We need a six-wheeled solar rover to try our driving and mapping software on real sand, and nothing we can buy is open enough to modify. It's for our own research group and we'll build one this year. It drives outdoors on dry volcanic sand, so grit has to stay out of gears and bearings. It should do 0.1 m/s, climb a 20 degree slope, get over 140 mm rocks, turn on the spot, and not strand itself astride a ridge. Aim for 30 kg, plus 2 kg of instruments inside the body. Ready to drive, it has to fit our van: 1.6 m long, 1.3 m wide, 1.35 m high.

Use what we have: the fanless computer (150 x 100 x 40 mm) and two USB cameras, 38 mm wide and 140 g each. I want those at least 250 mm apart and a metre up, able to look all round and at the ground 1.5 m ahead. The supply is 25.2 V, and it must run two hours at 60 W average without sun. Add at least 75 W of solar rating that one person can stow without tools, cells covered. For long days, four of our V-mount camera packs should plug in outside; their plates take four M3 screws at 64 x 44 mm. Whoever walks behind must be able to stop it, panels stowed or not.

Our own machine shop makes it, with cutting and printing bought in where needed. There's no money for moulds or dies, and nobody here welds aluminium. One technician assembles it. Keep parts and outside work under 40,000 euros.

---

**What the sand asks of each wheel**

I plan with 36.3 kg: my present mass estimate of 34.3 kg plus 2 kg of instruments. That is 356 N, or 89 N per corner on the level. On 20 degrees, with a rolling resistance of 0.2, the pull is 356 x (0.342 + 0.188) = 189 N. I estimate that the downhill pair carries 72%, or 128 N per wheel.

**Design decisions**

1. **Two rockers and a differential.** A rigid frame would lift a wheel on the first rock. A rocker on each side, with wheels 932 mm apart, keeps all four corners down. Rocks of 140 mm under two diagonal wheels turn each rocker by asin(140/932) = 8.6 degrees; the stops allow 15.

2. **The middle wheels hang clear.** Permanently loaded middle wheels would need two more corner-size drives and wheels, about 1.95 kg each before their arms. Instead, two 210 mm belly wheels hang in forks, 157 mm above level sand, and work only on a ridge or rock. Forks, wheels and drives come to about 2.5 kg together. Tie rods link the forks, so one wheel goes down when the other is lifted. Each pushes with 3 N m / 0.105 m = 29 N. The price is that the rover is a four-wheel drive elsewhere.

3. **Cambered, crowned corner wheels.** The axles point 15 degrees down and outward. With a crown radius of 228 mm, the wheel touches the ground about 4 mm from the steering axis, so driving forces hardly turn it. A moulded tyre needs a tool. I use ten hoops in one sintered PA12 cage, bonded to six laser-cut 7075 ribs, with bought pile strip as tread.

4. **A strain wave drive inside each corner wheel.** The contact radius is 151 mm, so a downhill wheel needs 189 x 0.151 x 0.72 / 2 = 10.3 N m. A 20 W motor gives 26 mN m x 18 x 0.75 x 50 x 0.70 = 12.3 N m; I rate it at 12, with 18 peak. The 50:1 set lets a slim 32 mm gearhead do the first stage. The axle has its own two 12 x 24 bearings, 32 mm apart, so the gears carry no wheel load. At 55 degrees/s the rover does 0.145 m/s.

5. **Worm steering.** A second strain wave set at each corner would cost more, and the ground could turn it back. A single-start worm on a bought 40-tooth bronze wheel has a lead angle of 4.1 degrees and should hold itself. If a downhill wheel scrubs at 30 mm with a friction of 0.8, it asks 128 x 0.8 x 0.03 = 3.1 N m; the drive gives 4. A 15 N m kick from the ground puts 15 / 0.025 = 600 N along the worm, on one 6900 bearing at a time. That is **missed**: makers allow about a quarter of its 1.27 kN static rating as thrust, or 320 N. Angular contact bearings such as the 7900, of the same size, must be worked out. Travel is 55 degrees each way; a spot turn needs 49.

6. **Screwed legs with closed beams.** Welding is out, so each leg is a pocketed 6061 beam and a milled shin, joined by two M5 screws and a dowel. The wheels stand outboard and twist the beams: 89 N x 146 mm = 13 N m at the front and 89 N x 207 mm = 18 N m at the rear. Open I-sections are soft in twist, so a 1 mm sheet is bonded over each inner side.

7. **A spur differential under the floor.** A balance bar would have to swing over the solar panels, or among the tie rods under the floor. Two 33-tooth gears and two 18-tooth pinions fit in a box 100 mm high. Flat keels carry its moment, and that of a rocker on its stop, to the rear bulkhead.

8. **A body of flat plates.** Frames and bulkheads are laser-cut from 6 mm 6061, with 1 mm 5052 skins. A milled tub 670 mm long would waste most of its block.

9. **Foam sandwich panels.** Two 0.3 mm skins weigh 1.6 kg/m2, against 5.4 for 2 mm plate. Honeycomb needs potting at every screw; 6 mm rigid foam is laser-cut and takes bonded inserts, which suits the budget. Six leaves fold inward by hand. The 104 modules rate 74 x 0.9 + 30 x 0.6 = 84.6 W, in parallel behind their own diodes, so shade costs only the modules it touches.

10. **A bonded tube mast.** Tubes of 80 and 70 mm with 1 mm walls carry the head. A 120 N push at the tilt axis gives 57 N m at the foot and 12 MPa in the lower tube. The foot's hollow 20 mm spindle is the weakest section, with about 100 MPa. The head is under 1 kg; even at 65 mm from its axis it asks 0.64 N m, and the tilt drive gives 0.8. Panning on the slope asks about a third of that. The felt ring under the foot, if pressed with 20 N, adds 20 x 0.3 x 0.0425 = 0.26 N m; together that is about half of the pan drive's 1 N m. The leads twist inside the mast, so no slip ring is needed.

11. **Drivers on the legs.** Central drivers would send every leg's motor and encoder wires across the rocker pivots. A driver box on each leg needs one six-core cable. One board layout serves all six drivers.

12. **The stop stands on a stalk.** It reaches 33 mm past the rear leaf and stays free when the leaves fold.

**Making one rover without tools**

- Laser: frames, floor, lid, ribs, keels, fork plates, liners and panel layers; shells and covers are also bent.
- Mill and router: beams, shins, knuckles, steering cases, brackets and hangers. Inner corners get cutter radii.
- Lathe: axles, kingpins, sleeves, motor tubes and discs; bearing seats have shoulders.
- Hobbing: differential and pan gears, in standard modules.
- Sintering, bought in: wheel cages and belly wheels.
- Reamed together: both beams of a side, and each pinned hub with its shaft.
- Bought: motors, strain wave sets, worm wheels, sealed bearings, felt seals, hinges, modules, deck cover, pack and sensors.

**Order of assembly and service**

1. Join floor frame, floor and bulkheads; hang the differential and the belly forks.
2. Fit electronics, stalk, pan drive, top frame, lid, felt ring and fixed panels; then slide in the mast.
3. Lay the cables in body and mast, connect the pack with the main switch off, and close the body with shells, front plate and rear cover. Fill the 0.4 mm seams between shells and rear cover, the 0.2 mm gap round the stalk and the space between the leads in the mast cap's bush with silicone.
4. Build four corner units on the bench and screw them to the legs.
5. Slide each rocker on its shaft, tighten the ring nut, ream and pin.
6. Fit wheels and leaves, lay the legs' cables, and switch on last.

A wheel comes off with four screws.

**Against the brief**

- Mass 30 kg: **missed**, estimated at 34.3 kg. The body weighs about 10 kg, and the legs together as much. I see no cheap cure; will the buyer accept it?
- Instruments, 2 kg: met as a load on wheels, drives and legs, but their mounting is **missed**. The floor has a free strip about 60 mm long behind the battery, but no mounting holes for them yet. They need a mounting plate, to be worked out from their sizes.
- Van: met, at most 1.45 x 1.20 x 1.21 m, wheels at full lock included.
- Speed: met, 0.145 m/s.
- Slope: met on torque, 10.3 of 12 N m; grip and holding without brakes are to be tested. After a stop it could roll onto whoever walks behind, so a relay on each leg's driver board shorts the wheel motor when the motor rail goes dead. Geared 18 x 50 = 900:1, the rover can then only creep.
- Rocks of 140 mm: **missed in one place**. Torque suffices (89 N x 0.151 m = 13.4 N m of 18 peak) and the belly clears 157 mm, but the wheels' cable loops hang to about 66 mm at the front and 100 mm at the rear, and can catch; they must be rerouted above 140 mm, with slack for full lock. Grip is to be tested.
- Ridge: to be tested; the belly wheels have no springs.
- Spot turn: met; 49 of 55 degrees of steering.
- Cameras: met; 298 mm apart, lenses never below 1.10 m, 180 degrees each way, and the view can be centred on ground as near as 1.1 m ahead of the mast.
- Two hours at 60 W: met; 25.2 V x 6 Ah = 151 Wh, or 2.5 h nominal.
- Solar: met on rating and stowing; 84.6 W, and folded by hand. Covering the cells is **missed** as drawn: the folded leaves alone leave strips up to 11 mm wide bare between and beside them, so a sewn cloth cover must go over the deck. It isn't in the model yet. Its elastic hem is to grip under the deck's rim, and a slit with hook-and-loop tape to close round the mast. The stop stands about 250 mm behind the folded deck and stays free.
- Four V-mount packs: partly met; the rockers limit the lower two to packs 43 mm thick. Are the buyer's packs thicker? If so, these two plates must move.
- Stop within reach: met; the button is 0.62 m up and 33 mm past the open rear leaf.
- Computer: met; its 150 x 100 x 40 mm fit on the floor, ahead of the battery.
- Grit: **missed in one place**, under the mast foot; the felt seals are to be tested in sand. Ball bearings are sealed and the other gears enclosed. Any empty hole in the front plate or the side shells would let sand reach the pan gears, so these sheets have only holes that are in use. The 1 mm gap under the mast foot would do the same. A felt ring of 90 x 80 mm is glued to the lid there, but it is listed only 1 mm thick, so nothing presses it against the foot; it must be bought 1.5 mm thick. Felt washers on both sides of each rod eye close the tie rods' plain pivots. The leg boxes are open at one end and have windows in both sides, so their boards will see dust; these openings need covers.
- No moulds, dies or welding: met.
- One technician: not shown. A stand must carry the body while the rockers slide on, and has yet to be designed.
- 40,000 euros: not costed; parts and outside work must be priced before release. Worm steering, foam cores, flat laser-cut parts and the shared board layout serve it.

**Still open**

None of these changes is in the model that follows.

- Holding up its release: cable loops, instrument plate, the thicker felt ring, worm bearings, deck cover, covers for the leg boxes' openings, assembly stand, the costing and the buyer's answers.

design.py (build123d, millimetres) builds the pieces and their assembly, and ends with product, the parts list, where each made piece names the folder of its shop programs. Part 1 of 4:

FILE: design.py
"""Micro6: a six-wheeled planetary rover with two rockers, four steered conical wheels, two belly wheels, a folding solar deck and a stereo mast.

The mast end is the front (-y), +x is the rover's left, and y = 0 is the rocker pivot.
"""
from math import acos, atan, cos, degrees, dist, hypot, pi, radians, sin, sqrt, tan

from build123d import *


# ---- Main axes
PIVOT_Z, ROCKER_SWING = 408, 15
KINGPIN_X, KINGPIN_Y, AXLE_Z = {-1: 400, 1: 420}, 466, 158  # x at the front (-1) and at the rear
CAMBER, STEER_SWING = 15, 55  # a turn on the spot takes 49 degrees
FORK_Y, FORK_Z, FORK_SWING = (-145, 256), 332, 30
MAST_Y, TILT_Z, HEAD_DIP = -46, 1163, 41

# ---- Holes, and sealed (2RS) bearings as (bore, outside, width)
CLEAR = {3: 3.4, 4: 4.5, 5: 5.5}
BEARINGS = {"686": (6, 13, 5), "688": (8, 16, 5), "6800": (10, 19, 5), "6900": (10, 22, 6), "6901": (12, 24, 6), "6804": (20, 32, 7), "6810": (50, 65, 7)}
BEARING_FLANGES = {"686": (15, 1.1)}  # diameter and width, on the outer ring
LEAD_IN, TIGHT = 0.4, 0.01  # TIGHT: the interference of a bearing's rings (k5, M7), halved on journals under 10
DOWEL, DOWEL_GRIP = 6, 0.02  # hardened m6 dowels are pressed into holes reamed this much under size
DOWEL_HOLE = DOWEL - DOWEL_GRIP
PILOT_PLAY, TRACK_PLAY = 0.02, 0.2  # of a spigot in its bore, and round a stop pin in its track

# ---- Corner wheel: z runs outward along the axle from the kingpin
HOOP_FIRST, HOOP_PITCH, HOOP_W, PILE_T = -14, 17.5, 7, 3
HOOP_DEPTHS = (10, 10, 9, 9, 9, 8, 8, 7, 7, 8)  # under the pile; deeper where the span between two ribs is longer
HOOP_Z = [HOOP_FIRST + HOOP_PITCH * k for k in range(len(HOOP_DEPTHS))]
WHEEL_R, CROWN_R = 159, 228
RIBS, RIB_T, RIB_INSET, RIB_DEPTH = 6, 3, 13, (6, 9, 15)  # depth at the tip, the middle and the root
HUB_Z, HUB_T, STAR_R, STAR_VALLEY = 140, 4, 62, 42
LUG_R, LUG_T, LUG_Z, RIB_SCREW_R = (40, STAR_R), 6, 128, (45, 57)
HUB_PCD, HUB_PILOT = 32, 20

# ---- Corner drive
GEARHEAD_Z, GEARHEAD_PCD, GEARHEAD_PILOT, GEARHEAD_SHAFT = 49, 26, 19, 21  # 32 mm planetary gearhead: four M3 on 26, pilot 19 x 2, shaft 6 with a 2 x 2 key
WAVE_RATIO, SPLINE_Z, SPLINE_D, SPLINE_PILOT, SPLINE_PCD = 50, (60, 65), 60, 48, 54  # size 17 short-cup strain wave set
CUP_D, CUP_END, CUP_FLOOR, CUP_PILOT, CUP_PCD, WAVE_SCREW_Z = 43, 72.5, 2, 11, 20, 67.3
FLANGE_D, FLANGE_PIN_Z = 27, 79.5
HOUSING_D, HOUSING_Z, HOUSING_WALL, HOUSING_PCD, HOUSING_LIP, LIP_PLAY = 80, (55, 123), 2, 67, 78, 0.3
WHEEL_BEARING_Z, WHEEL_WAIST, WHEEL_BOSS_D, WHEEL_BOSS_END = (85, 117), 19, 31, 129
HOUSING_RIB = (2, 7)  # thickness of four ribs at the bearings' boss, and where they centre the housing on the circular spline
COUPLING_Z, COUPLING_PIN_Z, COUPLING_KEYWAY = (7, 32), 27, 4  # from the gearhead's face
PAD_Z, TONGUE_W, TONGUE_UNDER, KINGPIN_PCD = 30, 36, 17.5, 27
KINGPIN_FLANGE_D, KINGPIN_FLANGE_T, STEER_STOP_R = 42, 6, 17

# ---- Steering: z runs up the kingpin from the axle; the case is skewed so that its motor passes beside the leg
CASE_Z, CASE_SKEW, CASE_BORE, CASE_FLOOR, CASE_FACE = (40, 88), 36, 54.5, 49, 35
CASE_PLAN = [(-CASE_FACE, -70), (37, -70), (37, -12), (33, -8, 9), (33, 14), (14, 33), (-14, 33), (-CASE_FACE, 12)]
FLOOR_POCKET_R, FLOOR_POCKET_SWING, FLOOR_POCKET_W, FLOOR_POCKET_DEPTH = 26.5, 105, 9, 6  # under the gear chamber, outside the stop track
FOOT_X, FOOT_Y, FOOT_Z, FOOT_T, FOOT_POCKET = -76, (-58, -10), (41, 78), 16, 23
FOOT_SCREWS = [(y, z) for y in (-49, -19) for z in (50, 68)]
WORM_Z, WORM_MODULE, WORM_PITCH_D, WORM_TEETH, WORM_HALF = 64, 1.25, 17.5, 40, 11
WORM_LEAD = pi * WORM_MODULE
WORM_OFFSET, BACKLASH = (WORM_PITCH_D + WORM_MODULE * WORM_TEETH) / 2, 0.08
WORM_WHEEL_D, WORM_WHEEL_W, KINGPIN_SPACER = 53.5, 10, 8
WORM_BEARING_Z, WORM_BORE = 16, 22.01  # a 6900 at each end takes the 600 N of thrust from 15 N m on the kingpin; they slide into one H7 bore
TOP_BEARING_Z, COVER_D, COVER_T, COVER_PCD, SENSOR_PITCH = 82, 66, 3, 60, 36
SLEEVE_THREAD, SLEEVE_THREAD_Z, SLEEVE_FACE, SLEEVE_SCREW_Z, MOTOR_22_Z = 24, (25, 31), 33, (56, 70), 44
DRIVE_SCREW_Z, SLEEVE_SHIFT, SLEEVE_SEAT_D = 38, CASE_FACE - SLEEVE_FACE, 29
SLEEVE_LAND_D, SLEEVE_LOCK_Z, SLEEVE_PLAY = 22, 23, 0.05  # the sleeve seats on its shoulder, its nose just clear of the bearing, and a set screw locks it

# ---- Rocker: beams are drawn as (y, height above the pivot)
BEAM_W, BEAM_FLANGE, BOX_FLANGE, BEAM_WEB, POCKET_R, WEB_BLEND = 40, 2.5, 3.5, 2, 5.5, 4
LINER_T = 1  # a bonded liner closes each beam's inner side against the 18 N m with which the wheel twists it
REAR_BEAM_X = 197
FRONT_BEAM_X = REAR_BEAM_X + BEAM_W + LINER_T
KNEE_Z, HOCK_Z = -73, -23
FRONT_BEAM = [(-461, -40), (-474, KNEE_Z), (-390, KNEE_Z), (-150, -42), (46, -36), (46, 56), (-21, 49)]
REAR_BEAM = [(-130, 29), (-130, -37), (124, -11), (476, 27, POCKET_R), (476, HOCK_Z), (524, HOCK_Z), (524, 109), (-10, 52)]
FRONT_SLOTS = [(-127, -8, 62), (-210, -19, 56), (-291, -32, 48)]  # y, z, length
REAR_SLOTS = [(126, 28, 70), (217, 37, 70), (308, 47, 70)]
SLOT_W, SLOT_ANGLE = 17, 50
BEAM_SCREWS = [(-15, 17), (15, 17), (-80, 2)]
BEAM_DOWELS = [(-15, -13), (9, -15)]  # their holes, and then the pivot's bore, are reamed through both beams together
SPLICE_X, SPLICE_PAD, SPLICE_GRIP = 11.5, 15, 9  # each leg is a beam and a shin, screwed together
KNEE_Y, HOCK_Y = (-458, -435, -412), (487, 500, 513)  # screw, dowel, screw
TIE_Y = (-300, -221, 201, 292)  # cable ties, through the slots
SHIN_TIE, TIE_HOLE, TIE_HOLE_IN = {-1: 70, 1: 100}, 8, {-1: 14, 1: 24}  # a tie round each shin's rear flange: how far down the slope, and its hole in the web
MOTOR_TIE_Z, MOTOR_D, LEG_CABLE, SMALL_CABLE = -26, 26, 7, 5  # a tie round the wheel motor takes the pull of the steering loop
ROCKER_STOP_R, ROCKER_STOP_D, CROSS_PIN_X = 33, 8, 254
BOX_W, BOX_L, BOX_H, BOX_BASE, BOX_FLOOR = 77, 122, 33, 7, 1.5
BOX_Y, BOX_Z = -320, 44  # middle of the front and of the rear driver box
BOX_SCREWS, BOX_COVER_SCREW_Y = [(x, y) for x in (-10, 10) for y in (-30, 30)], 56
DRIVER_SIZE, DRIVER_HOLES = (70, 112), [(x, y) for x in (-31, 31) for y in (-48, 48)]
POWER_SIZE, POWER_HOLES = (150, 100), [(x, y) for x in (-70, 70) for y in (-45, 45)]
BOARD_T = 1.6
COMB_T, COMB_Z, COMB_LEAD_Z = 5, 23, 16
DRIVER_PLUGS = {"supply": (0, 46), "encoder 1": (-18, 33), "encoder 2": (18, 33), "motor 1": (-12, -50), "motor 2": (12, -50),
                "sensor 1": (28, -25), "sensor 2": (-28, -25), "sensor 3": (28, -37), "sensor 4": (-28, -37)}
POWER_PLUGS = {"front left": (46, -40), "front right": (-46, -40), "rear left": (46, -24), "rear right": (-46, -24), "belly": (15, -40), "mast": (-15, -40), "computer": (0, -24),
               "battery": (-56, 41), "charger": (-38, 41), "switch": (-20, 41), "stop": (22, 42), "radio": (48, 42)}

# ---- Rocker axle and differential
DIFF_MODULE, SIDE_TEETH, PINION_TEETH, DIFF_HALF, DIFF_PLATE_T = 1.5, 33, 18, 22, 4
PINION_Y = DIFF_MODULE * PINION_TEETH / 2
PINION_Z = -sqrt((DIFF_MODULE * (SIDE_TEETH + PINION_TEETH) / 2) ** 2 - PINION_Y**2)
DIFF_SCREWS = [(y, z) for y in (-29, 29) for z in (-51, 33)]
DIFF_MOUNT_Y, GEAR_PIN_X, KEEL_SCREW_Z = 22, 5.5, (-45, 37)
PILLOW_X, PILLOW_HALF, PILLOW_SCREWS = (165, 193), 20, [(x, y) for x in (170, 186) for y in (-27, 27)]
SHAFT_D, SHAFT_WAIST_D, SHAFT_WAIST_X, SHAFT_TAPER = 22, 20, (34, 152), 3  # waisted between the collars that its bearings stop on
SIDE_KEEL_X, SIDE_KEEL_SCREW_Z = 178, (-16, 30)
POT_SCREWS, SPACER_T = [(-12, 25), (12, 25)], REAR_BEAM_X - PILLOW_X[1]

# ---- Body
BODY_HALF, NOSE_HALF, NOSE_Y, TAIL_Y = 193, 98, -226, 444
BODY_Z, FRAME_T, SKIN = (452, 672), 6, 1
FACET_Y = NOSE_Y + BODY_HALF - NOSE_HALF
FRONT_SEAM_X, SIDE_SEAM_Y, BEND_R = 82, 362, 1.5
SHELL_END_X = 62  # each shell laps under the front plate, whose screws hold both
FLOOR_Z = BODY_Z[0] + FRAME_T + SKIN
SKIN_SCREW_Z = (BODY_Z[0] + FRAME_T / 2, BODY_Z[1] - FRAME_T / 2)
NOSE_SCREW_X, SIDE_SCREW_Y, TAIL_SCREW_X = (-71, 71), (-100, 130, 345, 380), (-120, 120)
V_MOUNT_Z, V_MOUNT_HOLES = (493, 594), [(x, z) for x in (-49, 15) for z in (-22, 22)]  # the rockers leave room for slim packs, 43 thick, on the lower plates
BULKHEAD_Y, BULKHEAD_SCREW_X, STRINGER_X, BRACE_SCREW_Z = (0, 300), (-130, 130), 86, (598, 646)
FLOOR_RIB_Y, FLOOR_RIB_H, FLOOR_RIB_T = (-124, 235), 24, 8
COMPUTER_Y, COMPUTER_EARS, BATTERY_Y, BATTERY_SIZE = -155, (-25, 10), 110, (135, 72, 40)
SHELF_Y, IMU_X, RADIO_X, CHARGER_X, UNIT_EAR = 240, 0, -140, 140, 30
DRIVERS_AT, POWER_AT = [(-140, 110), (140, 110)], (0, 372)
LEG_GLANDS, POT_GLAND, BELLY_GLANDS, GLAND_THREAD = {-1: (140, -70), 1: (145, 36)}, (118, 30), {-1: (-135, -115), 1: (130, 184)}, 12  # the legs' cables leave near the pivot
GLANDS = {LEG_CABLE: [(s * x, y) for s in (-1, 1) for x, y in LEG_GLANDS.values()], SMALL_CABLE: [(s * POT_GLAND[0], POT_GLAND[1]) for s in (-1, 1)] + list(BELLY_GLANDS.values())}
SWITCH_AT, AERIAL_AT = (-70, 560), (90, 600)  # on the rear face
STOP_Y, STOP_Z, STOP_THREAD, STOP_DEPTH = 780, 622, 16, 28  # the stop button stands on a stalk from the rear bulkhead, beyond the deck's rear edge
STALK_D, STALK_FOOT_L, STALK_NOSE_L, STALK_LAP, STALK_LEAD_Z = 22, 20, 18, 14, 13

# ---- Belly wheels: the fork is drawn as (y, z) from its pivot
BELLY_R, BELLY_HOOPS, BELLY_PITCH, BELLY_SPOKES, BELLY_HALF = 105, 6, 14, 6, 36
BELLY_HOOP_W, BELLY_HOOP_DEPTH, BELLY_HOOP_Z = 9, 7, [BELLY_PITCH * (k - (BELLY_HOOPS - 1) / 2) for k in range(BELLY_HOOPS)]
BELLY_DISC_D, BELLY_PILOT, BELLY_SCREW_PCD, BELLY_TUBE_PCD, BELLY_GEARHEAD_X, BELLY_MOTOR_L = 120, 70, 80, 45, 2, 80
FORK_HALF, FORK_T = 52, 6
BELLY_BEARING_Z = (-36.5, FORK_HALF - BEARING_FLANGES["686"][1])  # the 6810 between two shoulders holds the wheel one way, the 686's flange on the fork plate the other
BELLY_HUB, FORK_BAR, FORK_CRANK, FORK_STOP_R = (-129, -70), (-72, 30), 40, 24
FORK_PLAN = [(-143, -73), (-79, 42), (-30, 33), (-9, 50), (9, 50), (21, 30), (21, -7), (8, -18), (-12, -18), (-68, 11), (-124, -85)]
HANGER_X, HANGER_EYE_X, HANGER_SCREWS = (74, 98), 59, (31, 49)
HANGER_SLOT_Z, HANGER_SLOT_W = (50, 92), 11
TIE_D, TIE_X = 16, 43.9
EYE_SEAL_D, EYE_RECESS = 9, 1.5  # felt washers close the plain pivots at both sides of a rod eye

# ---- Mast and head
MAST_D, MAST_WALL, FOOT_RING_Z, COLLAR_Z, CAP_Z = (80, 70), 1, (674, 690), (905, 921), (1117, 1143)
LOWER_TUBE_Z, UPPER_TUBE_Z = (679, COLLAR_Z[0]), (890, 1139)
MAST_SEAL_D = (90, 80)  # a felt ring on the lid, for the gap of 1 under the foot; it must be bought 1.5 thick to be pressed
PAN_Z, PAN_TEETH, PAN_MODULE = (604, 640), (60, 20), 1
SPINDLE_D, PAN_BORE = 19.99, 27  # the spindle slides through its bearings, and the ring nut clamps their inner rings
PAN_OFFSET = PAN_MODULE * sum(PAN_TEETH) / 2
PAN_SCREWS, PAN_MOTOR_SCREW_Z = [(x, z) for x in (-12, 12) for z in (612, 632)], (614, 630)
PAN_SWING, PAN_STOP_R, RING_PIN_R, RING_SWING, RING_T, RING_NECK = 180, 24, 36, 15, 1.5, 6  # a pin in the pan gear carries a loose ring against a fixed pin, 3 degrees past the range
YOKE_HALF, YOKE_GAP, YOKE_CHEEK_X, TILT_SENSOR_PITCH = 16, 13, 20, 27
HEAD_L, HEAD_W, HEAD_Y, HEAD_Z = 390, 66, -6, (20, 25)
HEAD_LOBE = (-42, 60, 7)  # on the rear edge: its middle, length and height
MOTOR_22_L, CAMERA_W = 76, 38  # pan and tilt: a four-stage gearhead of 43 with its motor, and the encoder behind them
CAMERA_X, BRACKET_W, BRACKET_CHEEK, BRACKET_Z, BRACKET_RAKE, LENS_Z = 149, 86, 6, -50, 12, -14
YOKE_SCREW_X, HEAD_SCREW_Y, CAMERA_SCREW_X = 30, (HEAD_Y - 24, HEAD_Y + 24), (-12, 12)
HEAD_SCREWS = [(s * x, y) for s in (-1, 1) for x in (YOKE_SCREW_X, CAMERA_X - (BRACKET_W - BRACKET_CHEEK) / 2, CAMERA_X + (BRACKET_W - BRACKET_CHEEK) / 2) for y in HEAD_SCREW_Y]

DECK_Z, DECK_SKIN, DECK_CORE = BODY_Z[1] + SKIN, 0.3, 6
DECK_TOP = DECK_Z + 2 * DECK_SKIN + DECK_CORE
INSERT, BUSH_D, INSERT_PLAY = 16, 10, 0.4  # the core has a bonded insert or a spacer bush at every screw
SIDE_HINGE_X, SIDE_HINGE_Y, FRONT_HINGE_Y, REAR_HINGE_Y, WING_HINGE = 240, (-135, 215), -282, 524, (374, 276)
DECK_GAP = 3  # from a hinge's pin to the panels' edges
DECK_HALF, CENTRE_HALF, CENTRE_END = 2 * SIDE_HINGE_X - DECK_GAP, SIDE_HINGE_X - DECK_GAP, REAR_HINGE_Y - DECK_GAP  # folded, the side leaves stop short of the middle, and the rear leaf short of them
HINGES = {"side": (70, 22, 2, 6), "end": (100, 16, 4, 3), "wing": (120, 12, 2.5, 0)}  # length, height of the pin, thickness, sag when open
HINGE_FOOT, HINGE_SCREW, LEAD_SPAN = 20, 11, 22
DECK_SIDE_SCREWS = [(x, y) for x in (-170, 170) for y in range(-40, 291, 110)]
DECK_SCREWS = DECK_SIDE_SCREWS + [(x, TAIL_Y - 6) for x in (-92, 0, 92)]
NOSE_PANEL_SCREWS = [(-50, -219), (50, -219), (-104, -132), (104, -132)]
SOLAR_LEAD, SOLAR_HOLE, POLE_OFFSET = (14, 97), 6, 5
CELL_W, CELL_LONG, CELL_SHORT, CELL_T, CELL_GAP = 49, 106, 74, 0.5, 4
TAPE_T, TAPE_LAP = 0.1, 2.5  # foil tape is folded round each panel's rim, over the cut edges of both skins


def both(points):
    """An outline from its right half."""
    return points + [(-x, y) for x, y in reversed(points) if x]


def ring_of(count, pcd, start=0):
    return [(pcd / 2 * cos(radians(start + 360 / count * k)), pcd / 2 * sin(radians(start + 360 / count * k))) for k in range(count)]


def hinge_holes(kind, x, y, along_x, side):
    """The two screws of one hinge leaf."""
    reach = HINGES[kind][0] / 2 - 10
    return [(x + k, y + side * HINGE_SCREW) if along_x else (x + side * HINGE_SCREW, y + k) for k in (-reach, reach)]


def side_hinge_holes(side):
    return [hole for y in SIDE_HINGE_Y for hole in hinge_holes("side", SIDE_HINGE_X, y, False, side)]


# outline, hinge screws, screws into the body
PANELS = {
    "Centre panel": (both([(0, 85), (218, -275), (CENTRE_HALF, -275), (CENTRE_HALF, CENTRE_END)]), both(side_hinge_holes(-1)) + hinge_holes("end", 0, REAR_HINGE_Y, True, -1), DECK_SCREWS),
    "Nose panel": (both([(212, FRONT_HINGE_Y + DECK_GAP), (96, -97)]), hinge_holes("end", 0, FRONT_HINGE_Y, True, 1), NOSE_PANEL_SCREWS),
    "Front leaf": (both([(92, -458), (208, FRONT_HINGE_Y - DECK_GAP)]), hinge_holes("end", 0, FRONT_HINGE_Y, True, -1), []),
    "Rear leaf": (both([(CENTRE_HALF, REAR_HINGE_Y + DECK_GAP), (CENTRE_HALF, 764)]), hinge_holes("end", 0, REAR_HINGE_Y, True, 1), []),
    "Side leaf": ([(SIDE_HINGE_X + DECK_GAP, -275), (DECK_HALF, 70), (DECK_HALF, WING_HINGE[1] - DECK_GAP), (SIDE_HINGE_X + DECK_GAP, WING_HINGE[1] - DECK_GAP)],
                  side_hinge_holes(1) + hinge_holes("wing", *WING_HINGE, True, -1), []),
    "Wing": ([(249, WING_HINGE[1] + DECK_GAP), (DECK_HALF, WING_HINGE[1] + DECK_GAP), (DECK_HALF, 505), (249, 800)], hinge_holes("wing", *WING_HINGE, True, 1), []),
}
HANDED_PANELS = ("Centre panel", "Side leaf", "Wing")  # the others are symmetric, and one skin serves both faces
L, S = CELL_LONG, CELL_SHORT
# strings of cells: across, start, lengths; the first list runs along y, the second along x
STRINGS = {
    "Centre panel": ([(s * x, y, cells) for s in (-1, 1) for x, y, cells in ((27, 106, [L] * 3), (82, 106, [L] * 3), (137, -4, [L] * 4), (206, -65, [L] * 2), (206, 332, [L]))], []),
    "Nose panel": ([], [(-124, -92, [L, S]), (-180, -131, [S, L, S]), (-240, -160, [S]), (-240, 86, [S])]),
    "Front leaf": ([], [(-318, -152, [S]), (-318, 78, [S]), (-373, -115, [S] * 3), (-427, -76, [S] * 2)]),
    "Rear leaf": ([], [(570 + 53 * k, -218, [L] * 4) for k in range(4)]),
    "Side leaf": ([(287, -144, [S, L, L, L]), (340, -76, [L] * 3), (393, 2, [S, S, S]), (446, 80, [S] * 2)], []),
    "Wing": ([(280, 302, [S, L, L, L]), (335, 302, [L] * 3), (390, 302, [S, S, L]), (445, 297, [L] * 2)], []),
}


# ================================================================ Sketches and features
def outline(points, radius=0, plane=Plane.XY):
    """A polygon with rounded corners; a corner (x, y, r) has a radius of its own."""
    if sum(a[0] * b[1] - a[1] * b[0] for a, b in zip(points, points[1:] + points[:1])) < 0:
        points = points[::-1]
    with BuildSketch(plane) as sketch:
        Polygon(*[p[:2] for p in points], align=None)
        for x, y, r in ((*p, radius)[:3] for p in points):
            if r:
                fillet(sketch.vertices().sort_by_distance((x, y))[0], r)
    return sketch.sketch


def block(x, y, z, mode=Mode.ADD, radius=0):
    """A box between the limits x, y and z, with its upright edges rounded."""
    extrude(outline([(x[0], y[0]), (x[1], y[0]), (x[1], y[1]), (x[0], y[1])], radius, Plane.XY.offset(z[0])), z[1] - z[0], mode=mode)


def drill(plane, points, d, depth, mode=Mode.SUBTRACT):
    """Round holes that start on the plane and go in against its normal."""
    with Locations(plane), Locations(*points):
        Cylinder(d / 2, depth, align=(Align.CENTER, Align.CENTER, Align.MAX), mode=mode)


def boss(plane, points, d, depth):
    drill(plane, points, d, depth, Mode.ADD)


def seat(plane, points, d, depth):
    """A bore with a lead-in."""
    drill(plane, points, d, depth)
    with Locations(plane), Locations(*points):
        Cone(d / 2 - LEAD_IN, d / 2 + LEAD_IN, 2 * LEAD_IN, align=(Align.CENTER, Align.CENTER, Align.MAX), mode=Mode.SUBTRACT)


def top(z):
    return Plane.XY.offset(z)


def under(z):
    """A face that looks down; x and y keep their places if y is mirrored."""
    return Plane((0, 0, z), x_dir=(1, 0, 0), z_dir=(0, 0, -1))


def flip(points):
    return [(x, -y) for x, y in points]


def facing(at, normal):
    return Plane(at, z_dir=normal)


MIDDLE = [(0, 0)]


def stepped(start, steps, way):
    """One side of a turned profile from (diameter, end) steps; each outside corner that has room is broken."""
    points = []
    for d, end in steps:
        points += [(d / 2, start), (d / 2, end)]
        start = end
    broken = []
    for k, (r, z) in enumerate(points):
        beyond = points[k + (1 if k % 2 else -1)][0] if 0 < k < len(points) - 1 else r - way
        if r and (r - beyond) * way > 1.5 * LEAD_IN:
            corner = [(r - way * LEAD_IN, z), (r, z + (-LEAD_IN if k % 2 else LEAD_IN))]
            broken += corner[::-1] if k % 2 else corner
        else:
            broken.append((r, z))
    return broken


def turn(start, outside, inside=()):
    """A turned body along z. outside and inside are (diameter, end) steps from start; a diameter of 0 is solid."""
    section = stepped(start, outside, 1) + stepped(start, inside or [(0, outside[-1][1])], -1)[::-1]
    revolve(outline(section, plane=Plane.XZ), Axis.Z)


def gear_outline(module, teeth, plane=Plane.XY):
    """Involute teeth of 20 degrees, the first on +x."""
    pitch = module * teeth / 2
    base, root, tip = pitch * cos(radians(20)), pitch - 1.25 * module, pitch + module
    roll = lambda r: tan(acos(base / r)) - acos(base / r) if r > base else 0
    half = lambda r: pi / 2 / teeth - BACKLASH / 2 / pitch + roll(pitch) - roll(r)
    low = max(base, root)
    with BuildSketch(plane) as sketch:
        with BuildLine():
            for k in range(teeth):
                at = lambda r, side, n=k: (r * cos(2 * pi * n / teeth + side * half(r)), r * sin(2 * pi * n / teeth + side * half(r)))
                for side in (-1, 1):
                    ThreePointArc(at(low, side), at(pitch, side), at(tip, side))
                    if low > root:
                        Line(at(root, side), at(low, side))
                Line(at(tip, -1), at(tip, 1))
                Line(at(root, 1), at(root, -1, k + 1))
        make_face()
    return sketch.sketch


def arc_slot(radius, swing, width, plane=Plane.XY):
    """A round-ended band about the origin, with its middle on +y."""
    with BuildSketch(plane) as sketch:
        SlotArc(CenterArc((0, 0), radius, 90 - swing, 2 * swing, mode=Mode.PRIVATE), width)
    return sketch.sketch


def stop_track(radius, swing, pin, plane):
    """A track whose ends meet the pin at the swing."""
    return arc_slot(radius, swing - degrees(TRACK_PLAY / radius), pin + 2 * TRACK_PLAY, plane)


def lattice(points, rim, bars, pads=()):
    """A rim with bars (from, to, width) and pads (x, y, width, length) inside it."""
    with BuildSketch() as sketch:
        add(outline(points))
        add(offset(outline(points), -rim, kind=Kind.INTERSECTION, mode=Mode.PRIVATE), mode=Mode.SUBTRACT)
        for a, b, width in bars:
            with Locations(((a[0] + b[0]) / 2, (a[1] + b[1]) / 2)):
                Rectangle(dist(a, b), width, rotation=Vector(1, 0).get_signed_angle(Vector(b) - Vector(a), Vector(0, 0, 1)))
        for x, y, width, length in pads:
            with Locations((x, y)):
                Rectangle(width, length)
        add(outline(points), mode=Mode.INTERSECT)
    return sketch.sketch


def folded(points, plane=Plane.XY, thickness=SKIN):
    """The section of a bent sheet. points follow one face, and the metal lies to their left."""
    ways = [(Vector(b) - Vector(a)).normalized() for a, b in zip(points, points[1:])]
    left = [Vector(-w.Y, w.X) for w in ways]
    other = [Vector(p) + (m + n) * (thickness / (1 + m.dot(n))) for p, m, n in zip(points, left[:1] + left, left + left[-1:])]
    turns = [a.cross(b).Z > 0 for a, b in zip(ways, ways[1:])]
    with BuildSketch(plane) as sketch:
        add(outline(list(points) + [(p.X, p.Y) for p in reversed(other)]))
        for near, far, to_left in zip(points[1:], other[1:], turns):
            for corner, radius in ((near, BEND_R + thickness * to_left), (far, BEND_R + thickness * (not to_left))):
                fillet(sketch.vertices().sort_by_distance(corner)[0], radius)
    return sketch.sketch


def handed(hand, about):
    """Turns the piece in work into its mirror image for hand -1."""
    if hand < 0:
        mirror(about=about, mode=Mode.REPLACE)


# ================================================================ Corner wheel
def crown(z, inset=0):
    """The wheel's radius at z, inset from its tread."""
    return WHEEL_R - CROWN_R + sqrt((CROWN_R - inset) ** 2 - (z - HOOP_FIRST) ** 2)


def crown_band(outer, inner, z0, z1, plane):
    with BuildSketch(plane) as sketch:
        with BuildLine():
            for inset in (outer, inner):
                ThreePointArc(*[(crown(z, inset), z) for z in (z0, (z0 + z1) / 2, z1)])
            for z in (z0, z1):
                Line((crown(z, outer), z), (crown(z, inner), z))
        make_face()
    return sketch.sketch


def hoop(tread, z, width, depth):
    """The ring under a strip of pile whose tips reach the radius tread."""
    r = tread - PILE_T
    revolve(outline([(r - depth, z - width / 2), (r, z - width / 2), (r, z + width / 2), (r - depth, z + width / 2)], plane=Plane.XZ), Axis.Z)


def make_hoop_cage():
    stringer = extrude(crown_band(PILE_T + 2, RIB_INSET + 2, HOOP_Z[0] - 2, HOOP_Z[-1] + 1, Plane.XZ), 3.2, both=True)
    groove = extrude(crown_band(RIB_INSET - 0.1, 30, HOOP_Z[0] - 6, HOOP_Z[-1] + 6, Plane.XZ), RIB_T / 2 + 0.15, both=True)
    with BuildPart() as cage:
        for z, depth in zip(HOOP_Z, HOOP_DEPTHS):
            hoop(crown(z), z, HOOP_W, depth)
        with PolarLocations(0, RIBS):
            add(stringer)
            add(groove, mode=Mode.SUBTRACT)
    return cage.part


RIB_HOLES = [(r, (LUG_Z + HUB_Z) / 2) for r in RIB_SCREW_R]


def make_wheel_rib():
    tip, face = HOOP_FIRST - 3, HUB_Z + HUB_T
    back = [(crown(z, RIB_INSET), z) for z in (tip, (tip + face) / 2, face)]
    belly = [(crown(z, RIB_INSET + depth), z) for z, depth in zip((tip, (tip + LUG_Z) / 2, LUG_Z), RIB_DEPTH)]
    with BuildPart() as rib:
        with BuildSketch():
            with BuildLine():
                ThreePointArc(*back)
                Polyline(back[-1], (STAR_R + 9, face), (STAR_R + 1, HUB_Z), (LUG_R[0], HUB_Z), (LUG_R[0], LUG_Z), belly[-1])
                ThreePointArc(*belly)
                Line(belly[0], back[0])
            make_face()
        extrude(amount=RIB_T, dir=(0, 0, 1))
        drill(top(RIB_T), RIB_HOLES, CLEAR[3], RIB_T)
    return rib.part


def make_star_hub():
    arm = RIB_T / 2 + LUG_T
    one = [Vector(STAR_R - 14, -arm), Vector(STAR_R, -arm), Vector(STAR_R, arm), Vector(STAR_R - 14, arm), Vector(STAR_VALLEY, 0).rotate(Axis.Z, 180 / RIBS)]
    star = [(p.X, p.Y) for k in range(RIBS) for p in (q.rotate(Axis.Z, 360 / RIBS * k) for q in one)]
    with BuildPart() as lug:
        block(LUG_R, (RIB_T / 2, arm), (LUG_Z, HUB_Z))
        drill(Plane.XZ.offset(-RIB_T / 2), RIB_HOLES, 3, LUG_T)
    with BuildPart() as hub:
        with BuildSketch(top(HUB_Z)) as plate:
            Polygon(*star, align=None)
            fillet([v for v in plate.vertices() if Vector(v).length < STAR_R], 8)
        extrude(amount=HUB_T)
        with PolarLocations(0, RIBS):
            add(lug.part)
        seat(under(HUB_Z), MIDDLE, HUB_PILOT, HUB_T)
        drill(top(HUB_Z + HUB_T), ring_of(4, HUB_PCD), CLEAR[4], HUB_T)
    return hub.part


# ================================================================ Corner drive
def pin_hole(z):
    """For a cross pin; it is reamed through hub and shaft together."""
    drill(facing((0, FLANGE_D / 2, z), (0, 1, 0)), MIDDLE, 4 - DOWEL_GRIP, FLANGE_D)


def make_wheel_axle():
    with BuildPart() as axle:
        turn(CUP_END + 2, [(12 + TIGHT, WHEEL_BEARING_Z[1] + 6), (15, HUB_Z - 6), (40, HUB_Z), (HUB_PILOT - 0.04, HUB_Z + 3)])
        pin_hole(FLANGE_PIN_Z)
        drill(top(HUB_Z), ring_of(4, HUB_PCD), 4, 6)
    return axle.part


def make_output_flange():  # joins the flexspline to the axle, and holds the axle in its bearings
    end = WHEEL_BEARING_Z[0]
    with BuildPart() as flange:
        turn(CUP_END - 1.5, [(CUP_PILOT - PILOT_PLAY, CUP_END), (FLANGE_D, end - 1), (15.5, end)], [(0, CUP_END + 1.5), (12.03, end)])
        drill(under(CUP_END), ring_of(6, CUP_PCD), 3, 8.5)
        pin_hole(FLANGE_PIN_Z)
    return flange.part


def make_drive_coupling():  # keyed to a belly wheel's gearhead, whose face is at z = 0
    z0, z1 = COUPLING_Z
    with BuildPart() as coupling:
        turn(z0, [(16, GEARHEAD_SHAFT - 3), (20, z1 - 1), (15.5, z1)], [(6, GEARHEAD_SHAFT + 0.5), (12.03, z1)])
        block((0, COUPLING_KEYWAY), (-1, 1), COUPLING_Z, Mode.SUBTRACT)  # DIN 6885
        pin_hole(COUPLING_PIN_Z)
    return coupling.part


def make_drive_housing(hollow=True, skin=0):
    """The ribs' lands and the inner bearing's seat are bored last, in one pass. hollow=False is the turned outline; skin is what the mill leaves for that pass."""
    z0, z1 = HOUSING_Z
    (inner, outer), bore = WHEEL_BEARING_Z, 24 - TIGHT
    rib = lambda r: along((WHEEL_BOSS_D / 2, HOUSING_RIB[0]), (SPLINE_D / 2, HOUSING_RIB[1]), r) / 2
    with BuildPart() as housing:
        turn(z0, [(HOUSING_LIP, z0 + 2.2), (HOUSING_D, z1), (WHEEL_BOSS_D, WHEEL_BOSS_END)], [(SPLINE_D - 2 * skin, inner - skin), (bore - 2 * skin, inner + 6 - skin), (WHEEL_WAIST, outer), (bore, WHEEL_BOSS_END)])
        if hollow:
            with BuildSketch(top(z0)) as rooms:
                Circle(HOUSING_D / 2 - HOUSING_WALL)
                Circle(WHEEL_BOSS_D / 2, mode=Mode.SUBTRACT)
                with PolarLocations(0, 4, 45):
                    Polygon(*both([(rib(r), r) for r in (bore / 2, HOUSING_D / 2)]), align=None, mode=Mode.SUBTRACT)
                fillet(rooms.vertices(), 6.2)
            extrude(amount=z1 - z0 - HOUSING_WALL, mode=Mode.SUBTRACT)
            drill(under(z0), ring_of(4, HOUSING_PCD, 45), 3, 9)
            for side in (-1, 1):  # a punch and its anvil reach the flange's pin
                drill(facing((0, side * HOUSING_D / 2, FLANGE_PIN_Z), (0, side, 0)), MIDDLE, 6, 5)
    return housing.part


KINGPIN_PAD = Plane((0, PAD_Z * cos(radians(CAMBER)), -PAD_Z * sin(radians(CAMBER))), x_dir=(1, 0, 0), z_dir=(0, cos(radians(CAMBER)), -sin(radians(CAMBER))))


def make_knuckle():
    face = HOUSING_Z[0]
    on_pad = lambda z: ((PAD_Z + z * sin(radians(CAMBER))) / cos(radians(CAMBER)), z)
    with BuildPart() as knuckle:
        boss(top(face + 2), MIDDLE, HOUSING_D + 1, face + 2 - GEARHEAD_Z)
        tongue = [(TONGUE_UNDER, GEARHEAD_Z), (TONGUE_UNDER, -26), on_pad(-26), on_pad(16), (on_pad(16)[0], GEARHEAD_Z)]
        extrude(outline(tongue, plane=Plane.YZ), TONGUE_W / 2, both=True)
        drill(top(face + 2), MIDDLE, HOUSING_LIP + LIP_PLAY, 2)  # a lip against dust
        boss(top(SPLINE_Z[0]), MIDDLE, SPLINE_D - LIP_PLAY, SPLINE_Z[0] - face)  # carries the circular spline
        seat(top(SPLINE_Z[0]), MIDDLE, SPLINE_PILOT, SPLINE_Z[0] - face)
        drill(top(SPLINE_Z[0]), ring_of(6, SPLINE_PCD), 3, 9)
        drill(top(face), MIDDLE, GEARHEAD_PILOT, 6)
        drill(top(face), ring_of(4, GEARHEAD_PCD, 45) + ring_of(4, HOUSING_PCD, 45), CLEAR[3], 6)
        seat(KINGPIN_PAD, MIDDLE, 10, 4)
        drill(KINGPIN_PAD, ring_of(4, KINGPIN_PCD, 45), 3, 17)
        with BuildSketch(Plane.XZ.offset(-TONGUE_UNDER)):  # lightening window
            with Locations((0, 31)):
                RectangleRounded(TONGUE_W - 12, 24, POCKET_R)
        extrude(amount=-30, mode=Mode.SUBTRACT)
    return knuckle.part


# ================================================================ Steering
KEY_Z, KEY_L = WORM_Z, 14


def make_kingpin():  # not of steel, which would short the sensor's magnet in its end
    nut = TOP_BEARING_Z + 6
    with BuildPart() as kingpin:
        turn(PAD_Z - 3, [(9.97, PAD_Z), (KINGPIN_FLANGE_D, PAD_Z + KINGPIN_FLANGE_T), (15, CASE_FLOOR - 6), (12 + TIGHT, nut - 2.5), (8.4, nut - 0.5), (10, nut + 7)], [(0, nut + 4), (6.1, nut + 7)])
        drill(top(PAD_Z + KINGPIN_FLANGE_T), ring_of(4, KINGPIN_PCD, 45), CLEAR[3], KINGPIN_FLANGE_T)
        drill(top(PAD_Z + KINGPIN_FLANGE_T), [(STEER_STOP_R, 0)], 4 - DOWEL_GRIP, KINGPIN_FLANGE_T)
        with BuildSketch(Plane.YZ.offset(3.5)):  # DIN 6885 keyway 4 x 2.5
            with Locations((0, KEY_Z)):
                SlotOverall(KEY_L, 4, rotation=90)
        extrude(amount=4, mode=Mode.SUBTRACT)
    return kingpin.part


def gear(module, teeth, z0, z1):
    """A toothed disc between z0 and z1, with a tooth on +x."""
    extrude(gear_outline(module, teeth, top(z0)), z1 - z0, dir=(0, 0, 1))


def make_kingpin_spacer():  # one at each end of the worm wheel's hub
    with BuildPart() as spacer:
        turn(0, [(15.5, KINGPIN_SPACER)], [(12.1, KINGPIN_SPACER)])
    return spacer.part


WORM_TIP_R, WORM_ROOT_R = WORM_PITCH_D / 2 + WORM_MODULE, WORM_PITCH_D / 2 - 1.25 * WORM_MODULE
WORM_GAP = WORM_LEAD / 2 - 2.5 * WORM_MODULE * tan(radians(20))  # at the root


def tooth_gap(h):
    """The worm wheel's gap on +x, h above its middle plane: each flank is the involute that fits the worm's section there."""
    pitch, advance, r = WORM_MODULE * WORM_TEETH / 2, WORM_LEAD / 2 / pi, hypot(WORM_PITCH_D / 2, h)
    half = WORM_LEAD / 4 - (r - WORM_PITCH_D / 2) * tan(radians(20)) + BACKLASH / 2
    root = WORM_OFFSET - sqrt((WORM_TIP_R + 0.25 * WORM_MODULE) ** 2 - h**2)
    flanks = []
    for side in (-1, 1):
        base = pitch * cos(atan(tan(radians(20)) * WORM_PITCH_D / 2 / r + side * advance * h / r**2))
        roll = lambda at: tan(acos(base / at)) - acos(base / at) if at > base else 0
        angle = lambda at: (advance * atan(2 * h / WORM_PITCH_D) + side * half) / pitch + side * (roll(at) - roll(pitch))
        flanks.append([(at * cos(angle(at)), at * sin(angle(at))) for at in (root, (root + pitch + 2) / 2, pitch + 2)])
    with BuildSketch(top(WORM_Z + h)) as gap:
        with BuildLine():
            for flank in flanks:
                ThreePointArc(*flank)
            for ends in list(zip(*flanks))[::2]:
                Line(*ends)
        make_face()
    return gap.sketch


def make_worm_wheel():  # throated, for line contact: 190 MPa at 4 N m, and 370 MPa when the ground turns the wheel with 15 N m
    half, z0, z1 = WORM_WHEEL_W / 2, CASE_FLOOR + KINGPIN_SPACER, TOP_BEARING_Z - KINGPIN_SPACER
    gap = loft([tooth_gap(k * (half + 0.2) / 2) for k in range(-2, 3)])
    with BuildPart() as wheel:
        with BuildSketch(Plane.XZ):
            for r, low, high in (((6, 10), z0, z1), ((10, 19.5), WORM_Z - 2, WORM_Z + 2), ((19.5, WORM_WHEEL_D / 2), WORM_Z - half, WORM_Z + half)):  # hub, web, rim
                add(outline([(r[0], low), (r[1], low), (r[1], high), (r[0], high)]))
            with Locations((WORM_OFFSET, WORM_Z)):
                Circle(WORM_PITCH_D / 2 - WORM_MODULE, mode=Mode.SUBTRACT)
        revolve(axis=Axis.Z)
        with PolarLocations(0, WORM_TEETH, 180 / WORM_TEETH):
            add(gap, mode=Mode.SUBTRACT)
        seat(under(z0), MIDDLE, 12.03, z1 - z0)
        block((0, 7.9), (-2, 2), (z0, z1), Mode.SUBTRACT)  # DIN 6885
    return wheel.part


def motor_socket(shift=0):
    """The set screw of a 4 mm gearhead shaft, in the end of a 10 mm shaft."""
    drill(facing((0, 5, DRIVE_SCREW_Z + shift), (0, 1, 0)), MIDDLE, 3, 10)


WORM_END = MOTOR_22_Z + SLEEVE_SHIFT - 2
WORM_JOURNALS = ((10 - TIGHT, -WORM_BEARING_Z - 6, -WORM_BEARING_Z), (10 + TIGHT, WORM_BEARING_Z, WORM_END))  # the far one slides into its bearing as the worm is screwed in


def make_worm(cut=True, stock=0):
    """cut=False is the turned blank, with stock on its journals for grinding."""
    flank = (WORM_TIP_R + 0.5 - WORM_ROOT_R) * tan(radians(20))
    gap = [(WORM_ROOT_R, -WORM_GAP / 2), (WORM_TIP_R + 0.5, -WORM_GAP / 2 - flank), (WORM_TIP_R + 0.5, WORM_GAP / 2 + flank), (WORM_ROOT_R, WORM_GAP / 2)]
    one_turn = sweep(outline(gap, plane=Plane.XZ), Helix(WORM_LEAD, WORM_LEAD, WORM_ROOT_R), is_frenet=True)
    (far, start, _), (near, _, end) = WORM_JOURNALS
    with BuildPart() as worm:
        turn(start, [(far + 2 * stock, -WORM_BEARING_Z), (13, -WORM_HALF), (2 * WORM_TIP_R, WORM_HALF), (13, WORM_BEARING_Z), (near + 2 * stock, end)], [(6, WORM_HALF + 10), (0, end - 14), (4, end)])
        fillet([edge for edge in worm.edges().filter_by(GeomType.CIRCLE) if abs(edge.radius - 6.5) + abs(abs(edge.arc_center.Z) - WORM_HALF) < 0.01], 0.6)
        if cut:
            for k in range(-4, 4):
                with Locations((0, 0, k * WORM_LEAD)):
                    add(one_turn, mode=Mode.SUBTRACT)
            motor_socket(SLEEVE_SHIFT)
    return worm.part


SKEW = Plane.XY.rotated((0, 0, -CASE_SKEW))
WORM_AXIS = Plane(SKEW.from_local_coords((0, -WORM_OFFSET, WORM_Z)), x_dir=-SKEW.y_dir, z_dir=-SKEW.x_dir)


def make_steering_case(hand=1):
    z0, z1 = CASE_Z
    with BuildPart() as case:
        with BuildSketch(top(z0)) as plan:
            add(outline(CASE_PLAN), rotation=-CASE_SKEW)
            add(outline([(FOOT_X, FOOT_Y[0]), (-25, FOOT_Y[0]), (-25, FOOT_Y[1]), (FOOT_X, FOOT_Y[1])]))
            add(outline([(-70, -WORM_OFFSET - 16), (-CASE_FACE, -WORM_OFFSET - 16, POCKET_R), (-CASE_FACE, 0), (-70, 0)]), rotation=-CASE_SKEW, mode=Mode.SUBTRACT)  # room for the motor sleeve
            fillet(plan.vertices().sort_by_distance((-40, FOOT_Y[0]))[0], 11)
        extrude(amount=FOOT_Z[1] - z0)
        extrude(outline(CASE_PLAN, plane=SKEW.offset(z0)), z1 - z0)
        beside, behind, chamber = -WORM_OFFSET - 14, WORM_BEARING_Z + 8.5, -CASE_BORE / 2 - 2  # pockets leave walls round the worm and its wheel
        extrude(outline([(-27, -67.5), (35, -67.5), (35, -16), (behind, -16), (behind, beside), (-27, beside)], 5.2, SKEW.offset(z0)), z1 - z0 - 2, mode=Mode.SUBTRACT)
        extrude(outline([(-32, beside + 2), (behind - 2, beside + 2), (behind - 2, chamber), (-32, chamber)], POCKET_R, SKEW.offset(z0)), 10, mode=Mode.SUBTRACT)
        extrude(arc_slot(FLOOR_POCKET_R, FLOOR_POCKET_SWING, FLOOR_POCKET_W, SKEW.offset(z0)), FLOOR_POCKET_DEPTH, mode=Mode.SUBTRACT)
        extrude(stop_track(STEER_STOP_R, STEER_SWING, 4, top(z0)), 4.5, mode=Mode.SUBTRACT)
        seat(top(z1), MIDDLE, CASE_BORE, z1 - CASE_FLOOR)
        seat(top(CASE_FLOOR), MIDDLE, 24 - TIGHT, 6)
        drill(top(CASE_FLOOR), MIDDLE, 17, 10)
        drill(SKEW.offset(z1), ring_of(4, COVER_PCD, 45), 3, 9)
        drill(WORM_AXIS.offset(CASE_FACE + POCKET_R), MIDDLE, SLEEVE_SEAT_D, POCKET_R)
        for d, end in ((SLEEVE_THREAD, WORM_BEARING_Z + 6), (WORM_BORE, -WORM_BEARING_Z - 6), (18, -WORM_BEARING_Z - 6.5)):
            drill(WORM_AXIS.offset(CASE_FACE), MIDDLE, d, CASE_FACE - end)
        drill(SKEW.offset(z1), [(-SLEEVE_LOCK_Z - SLEEVE_SHIFT, -WORM_OFFSET)], 3, z1 - WORM_Z)
        drill(Plane((FOOT_X, 0, 0), x_dir=(0, -1, 0), z_dir=(-1, 0, 0)), [(-y, z) for y, z in FOOT_SCREWS], 4, 12)
        drill(facing((FOOT_X, sum(FOOT_Y) / 2, sum(FOOT_Z) / 2), (-1, 0, 0)), MIDDLE, FOOT_POCKET, 14)
        handed(hand, Plane.XZ)
    return case.part

def make_steering_cover():
    face = CASE_Z[1]
    with BuildPart() as cover:
        turn(TOP_BEARING_Z, [(29, face - 2), (CASE_BORE - 0.04, face), (COVER_D, face + COVER_T)], [(24 - TIGHT, TOP_BEARING_Z + 6), (20, face + 1.5), (26, face + COVER_T)])
        drill(top(face + COVER_T), ring_of(4, COVER_PCD, 45), CLEAR[3], COVER_T)
        drill(top(face + COVER_T), ring_of(2, SENSOR_PITCH), 3, 10)
    return cover.part


def make_motor_sleeve():
    with BuildPart() as sleeve:
        turn(20 + SLEEVE_PLAY, [(SLEEVE_LAND_D, SLEEVE_THREAD_Z[0]), (SLEEVE_THREAD, SLEEVE_THREAD_Z[1]), (22.4, SLEEVE_FACE), (28, MOTOR_22_Z + 40)], [(14.5, MOTOR_22_Z), (22.05, MOTOR_22_Z + 40)])
        drill(facing((0, -14, DRIVE_SCREW_Z + 2), (0, -1, 0)), MIDDLE, 3.2, 4)  # for a pin spanner, DIN 1810 B
        drill(facing((0, 14, DRIVE_SCREW_Z), (0, 1, 0)), MIDDLE, 4, 10)  # reaches the shaft's set screw, and is plugged by another
        for z in SLEEVE_SCREW_Z:
            drill(facing((0, 14, z), (0, 1, 0)), MIDDLE, 3, 6)
    return sleeve.part


# ================================================================ Rocker: z runs outward from a beam's inner face
def along(a, b, x):
    return a[1] + (b[1] - a[1]) * (x - a[0]) / (b[0] - a[0])


FRONT_TOP = (FRONT_BEAM[0], FRONT_BEAM[-1])
BEAM_RISE = degrees(atan((FRONT_TOP[1][1] - FRONT_TOP[0][1]) / (FRONT_TOP[1][0] - FRONT_TOP[0][0])))
FRONT_BOX = Pos(BOX_Y, along(*FRONT_TOP, BOX_Y), BEAM_W / 2) * Rot(0, 0, BEAM_RISE) * Plane((0, 0, 0), x_dir=(0, 0, 1), z_dir=(0, 1, 0)).location
REAR_BOX = Plane((REAR_BEAM[5][0], BOX_Z, BEAM_W / 2), x_dir=(0, 0, -1), z_dir=(1, 0, 0)).location
POCKET_DEPTH = (BEAM_W - BEAM_WEB) / 2


def pockets(points, islands=(), sides=(0, 1)):
    with BuildSketch() as plan:
        add(outline(points, POCKET_R))
        for island in islands:
            with Locations(island):
                Circle(7, mode=Mode.SUBTRACT)
    for side in sides:
        extrude(Pos(0, 0, side * (BEAM_W - POCKET_DEPTH)) * plan.sketch, POCKET_DEPTH, mode=Mode.SUBTRACT)


def outer_pocket(points):
    """The pocket on a beam's outer side, whose walls blend into the web."""
    pocket = extrude(outline(points, POCKET_R, top(BEAM_W - POCKET_DEPTH)), POCKET_DEPTH, mode=Mode.PRIVATE)
    add(pocket.solid().fillet(WEB_BLEND, pocket.edges().group_by(Axis.Z)[0]), mode=Mode.SUBTRACT)


def web_slots(slots):
    with BuildSketch() as plan:
        for y, z, length in slots:
            with Locations((y, z)):
                SlotOverall(length, SLOT_W, rotation=SLOT_ANGLE)
    extrude(plan.sketch, BEAM_W, mode=Mode.SUBTRACT)


def splice_threads(z, ys):
    drill(Plane.XZ.offset(-z), [(y, SPLICE_X) for y in ys[::2]], 5, SPLICE_PAD + 1)
    drill(Plane.XZ.offset(-z), [(ys[1], SPLICE_X)], DOWEL_HOLE, SPLICE_PAD + 1)


def make_front_beam(hand=1):
    upper = lambda y: (y, along(*FRONT_TOP, y) - BOX_FLANGE)
    lower = lambda y: (y, along(*FRONT_BEAM[3:5], y) + BEAM_FLANGE)
    chin = lambda y: (y, along(*FRONT_BEAM[2:4], y) + BEAM_FLANGE)
    web = [lower(-150), lower(-52), upper(-52), upper(-459)]
    boss_room = [lower(-49), lower(-22), (-22, 24), (22, 24), lower(22), lower(43), (43, 53), upper(-21), upper(-49)]
    with BuildPart() as beam:
        extrude(outline(FRONT_BEAM), BEAM_W)
        outer_pocket(web + [(-474, KNEE_Z - 7, 0), (-393, KNEE_Z - 7, 0), (*chin(-393), 0)])
        pockets(web + [(-466, KNEE_Z + SPLICE_PAD), (-404, KNEE_Z + SPLICE_PAD), chin(-385)], BEAM_SCREWS[2:], sides=[0])
        extrude(outline(boss_room, POCKET_R), BEAM_W - BEAM_FLANGE, mode=Mode.SUBTRACT)
        web_slots(FRONT_SLOTS)
        seat(under(0), MIDDLE, 20.03, BEAM_W)
        drill(top(BEAM_W), MIDDLE, 40, 6)
        drill(under(0), flip(BEAM_SCREWS), 5, 14)
        drill(under(0), flip(BEAM_DOWELS), DOWEL_HOLE, 12)
        drill(facing((0, -40, CROSS_PIN_X - FRONT_BEAM_X), (0, -1, 0)), MIDDLE, DOWEL_HOLE, 59)  # reamed through beam and shaft together, with the ring nut tight
        splice_threads(KNEE_Z, KNEE_Y)
        drill(Plane(FRONT_BOX), BOX_SCREWS, 3, BOX_FLANGE + 1)
        handed(hand, Plane.XY)
    return beam.part


def make_rear_beam(hand=1):
    upper = lambda y: (y, along(REAR_BEAM[-1], REAR_BEAM[-2] if y > -10 else REAR_BEAM[0], y) - BEAM_FLANGE)
    lower = lambda y: (y, along(*(REAR_BEAM[2:4] if y > 124 else REAR_BEAM[1:3]), y) + BEAM_FLANGE)
    leg = (REAR_BEAM[4][0] + BEAM_FLANGE, REAR_BEAM[5][0] - BOX_FLANGE)
    with BuildPart() as beam:
        extrude(outline(REAR_BEAM), BEAM_W)
        pockets([upper(-127), lower(-127), lower(-23), upper(-23)], BEAM_SCREWS[2:])
        web = [upper(leg[1]), upper(23), lower(23), lower(124), (*lower(leg[0]), 2)]
        pockets(web + [(leg[0], HOCK_Z + SPLICE_PAD), (leg[1], HOCK_Z + SPLICE_PAD)], sides=[0])
        outer_pocket(web + [(leg[0], HOCK_Z - 14), (leg[1], HOCK_Z - 14)])
        pockets([(-20, 31), (20, 31), upper(20), upper(-20)], sides=[1])
        web_slots(REAR_SLOTS)
        seat(under(0), MIDDLE, 20.03, BEAM_W)
        drill(under(0), flip(BEAM_SCREWS), CLEAR[5], BEAM_W)
        drill(under(0), flip(BEAM_SCREWS), 10, 9)
        drill(under(0), flip(BEAM_DOWELS), DOWEL_HOLE, BEAM_W)
        drill(under(0), flip([(0, ROCKER_STOP_R)]), ROCKER_STOP_D - DOWEL_GRIP, 16)
        splice_threads(HOCK_Z, HOCK_Y)
        drill(Plane(REAR_BOX), BOX_SCREWS, 3, BOX_FLANGE + 1)
        handed(hand, Plane.XY)
    return beam.part


def make_front_liner():
    with BuildPart() as liner:
        extrude(outline(FRONT_BEAM), LINER_T)
        web_slots(FRONT_SLOTS)
        drill(top(LINER_T), MIDDLE, 20.4, LINER_T)
        drill(top(LINER_T), BEAM_SCREWS, CLEAR[5], LINER_T)
        drill(top(LINER_T), BEAM_DOWELS, DOWEL + 0.6, LINER_T)
    return liner.part


def make_rear_liner():
    with BuildPart() as liner:
        extrude(outline(REAR_BEAM), LINER_T)
        block((REAR_BEAM[0][0], 14), (-BEAM_W, 2 * BEAM_W), (0, LINER_T), Mode.SUBTRACT)
        drill(top(LINER_T), BEAM_SCREWS[1:2], 10, LINER_T)
        web_slots(REAR_SLOTS)
    return liner.part


FOOT_OUT = {end: x + FOOT_X for end, x in KINGPIN_X.items()}
FOOT_BOTTOM = AXLE_Z + FOOT_Z[0]


def foot_holes(end):
    """Counterbored holes for the steering case; end is -1 at the front."""
    plane = Plane((FOOT_OUT[end] - 10, 0, 0), x_dir=(0, -1, 0), z_dir=(-1, 0, 0))
    points = [(end * (y - KINGPIN_Y), AXLE_Z + z) for y, z in FOOT_SCREWS]
    drill(plane, points, CLEAR[4], 10)
    drill(plane.offset(30), points, 8, 30)


def slope(a, b):
    """The plane through two (x, z) points that holds y; its normal points outward and up, and its y runs up the slope."""
    down = (Vector(b[0], 0, b[1]) - Vector(a[0], 0, a[1])).normalized()
    return Plane((a[0], 0, a[1]), x_dir=(0, 1, 0), z_dir=(-down.Z, 0, down.X))


KNEE_TOP, HOCK_TOP = PIVOT_Z + KNEE_Z, PIVOT_Z + HOCK_Z
FOOT = {end: [(x - FOOT_T, 218), (x - FOOT_T, FOOT_BOTTOM), (x, FOOT_BOTTOM), (x, 242)] for end, x in FOOT_OUT.items()}
FRONT_SHIN = [(FRONT_BEAM_X, KNEE_TOP), *FOOT[-1], (FRONT_BEAM_X + BEAM_W, KNEE_TOP)]
REAR_SHIN = [(REAR_BEAM_X, HOCK_TOP), (213, 326), (*FOOT[1][0], 9), *FOOT[1][1:], (251, 340, 9), (REAR_BEAM_X + BEAM_W, HOCK_TOP)]
SHIN_Y = (KINGPIN_Y - FOOT_Y[1], KINGPIN_Y - FOOT_Y[0])


def splice_holes(x, ys, z):
    screws = [(x + SPLICE_X, y) for y in ys[::2]]
    drill(top(z), screws, CLEAR[5], SPLICE_GRIP)
    drill(top(z), [(x + SPLICE_X, ys[1])], DOWEL + 0.03, SPLICE_GRIP)
    return screws


FRONT_SLOPE, REAR_SLOPE = slope(*FRONT_SHIN[:2]), slope(*REAR_SHIN[1:3])
SHIN_WEB = (BEAM_W + BEAM_WEB) / 2 * FRONT_SLOPE.z_dir.X
SHIN_BACK = ((FRONT_BEAM[2][0], KNEE_TOP), (-SHIN_Y[0], 232))  # the front shin's rear face, as (y, z)


def tie_plane(end):
    """Across a shin's inner rear edge: x runs back, y outward, and z down the edge."""
    plane = FRONT_SLOPE if end < 0 else REAR_SLOPE
    on_slope = [plane.from_local_coords((0, -SHIN_TIE[end] - k)) for k in (0, 1)]
    a, b = (Vector(p.X, along(*[q[::-1] for q in SHIN_BACK], p.Z) if end < 0 else SHIN_Y[1], p.Z) for p in on_slope)
    return Plane(a, x_dir=plane.z_dir.cross(b - a), z_dir=b - a)


def tie_hole(end):
    plane = tie_plane(end)
    drill(facing(plane.from_local_coords((-TIE_HOLE_IN[end], 0, 0)), -plane.y_dir), MIDDLE, TIE_HOLE, SHIN_WEB + 1)


def make_front_shin(hand=1):
    side = [(FRONT_BEAM[1][0], KNEE_TOP), (-SHIN_Y[1], 250), (-SHIN_Y[1], FOOT_BOTTOM), (-SHIN_Y[0], FOOT_BOTTOM), (*SHIN_BACK[1], 11), SHIN_BACK[0]]
    outer = [(-461, 0), (-520, -117), (-474, -117), (-386, 0)]
    inner = [(-481, -28), (-518, -101), (-465, -101), (-413, -28)]
    with BuildPart() as shin:
        extrude(outline(FRONT_SHIN, plane=Plane.XZ), 600)
        extrude(outline(side, plane=Plane.YZ), 400, mode=Mode.INTERSECT)
        extrude(outline(outer, POCKET_R, FRONT_SLOPE.offset(SHIN_WEB)), 40, mode=Mode.SUBTRACT)
        extrude(outline(inner, POCKET_R, FRONT_SLOPE), SHIN_WEB - BEAM_WEB, mode=Mode.SUBTRACT)
        foot_holes(-1)
        tie_hole(-1)
        drill(top(KNEE_TOP - SPLICE_GRIP), splice_holes(FRONT_BEAM_X, KNEE_Y, KNEE_TOP), 10, 58)
        handed(hand, Plane.YZ)
    return shin.part


def make_rear_shin():
    y0, y1 = SHIN_Y[0] + BEAM_FLANGE, SHIN_Y[1] - BEAM_FLANGE
    with BuildPart() as shin:
        extrude(outline(REAR_SHIN, plane=Plane.XZ.offset(-SHIN_Y[1])), SHIN_Y[1] - SHIN_Y[0])
        extrude(outline([(y0, HOCK_TOP + 8), (y0, 327), (y1, 327), (y1, HOCK_TOP + 8)], POCKET_R, Plane.YZ.offset(REAR_BEAM_X + BEAM_W - POCKET_DEPTH)), 60, mode=Mode.SUBTRACT)
        extrude(outline([(y0, -4), (y0, -128), (y1, -128), (y1, -4)], POCKET_R, REAR_SLOPE.offset(4)), 60, mode=Mode.SUBTRACT)
        extrude(outline([(y0, HOCK_TOP - SPLICE_GRIP), (y0, 315), (y1, 315), (y1, HOCK_TOP - SPLICE_GRIP)], 3.2, Plane.YZ.offset(REAR_BEAM_X)), BEAM_W - POCKET_DEPTH - 3.5, mode=Mode.SUBTRACT)
        foot_holes(1)
        tie_hole(1)
        splice_holes(REAR_BEAM_X, HOCK_Y, HOCK_TOP)
    return shin.part


def make_box_base():
    x, y = BOX_W / 2, BOX_L / 2
    with BuildPart() as base:
        block((-x, x), (-y, y), (0, BOX_BASE))
        room = both([(26, 2 - y), (26, -43), (x - 2, -43), (x - 2, 43), (26, 43), (26, y - 2)])
        extrude(outline(room, 3.2, top(BOX_FLOOR)), BOX_BASE, mode=Mode.SUBTRACT)
        drill(top(BOX_FLOOR), BOX_SCREWS, CLEAR[3], BOX_FLOOR)
        drill(top(BOX_BASE), DRIVER_HOLES, 3, BOX_BASE)
        for side in (-1, 1):
            for end in (-1, 1):
                drill(facing((side * x, end * BOX_COVER_SCREW_Y, BOX_BASE / 2), (side, 0, 0)), MIDDLE, 3, 8)
    return base.part
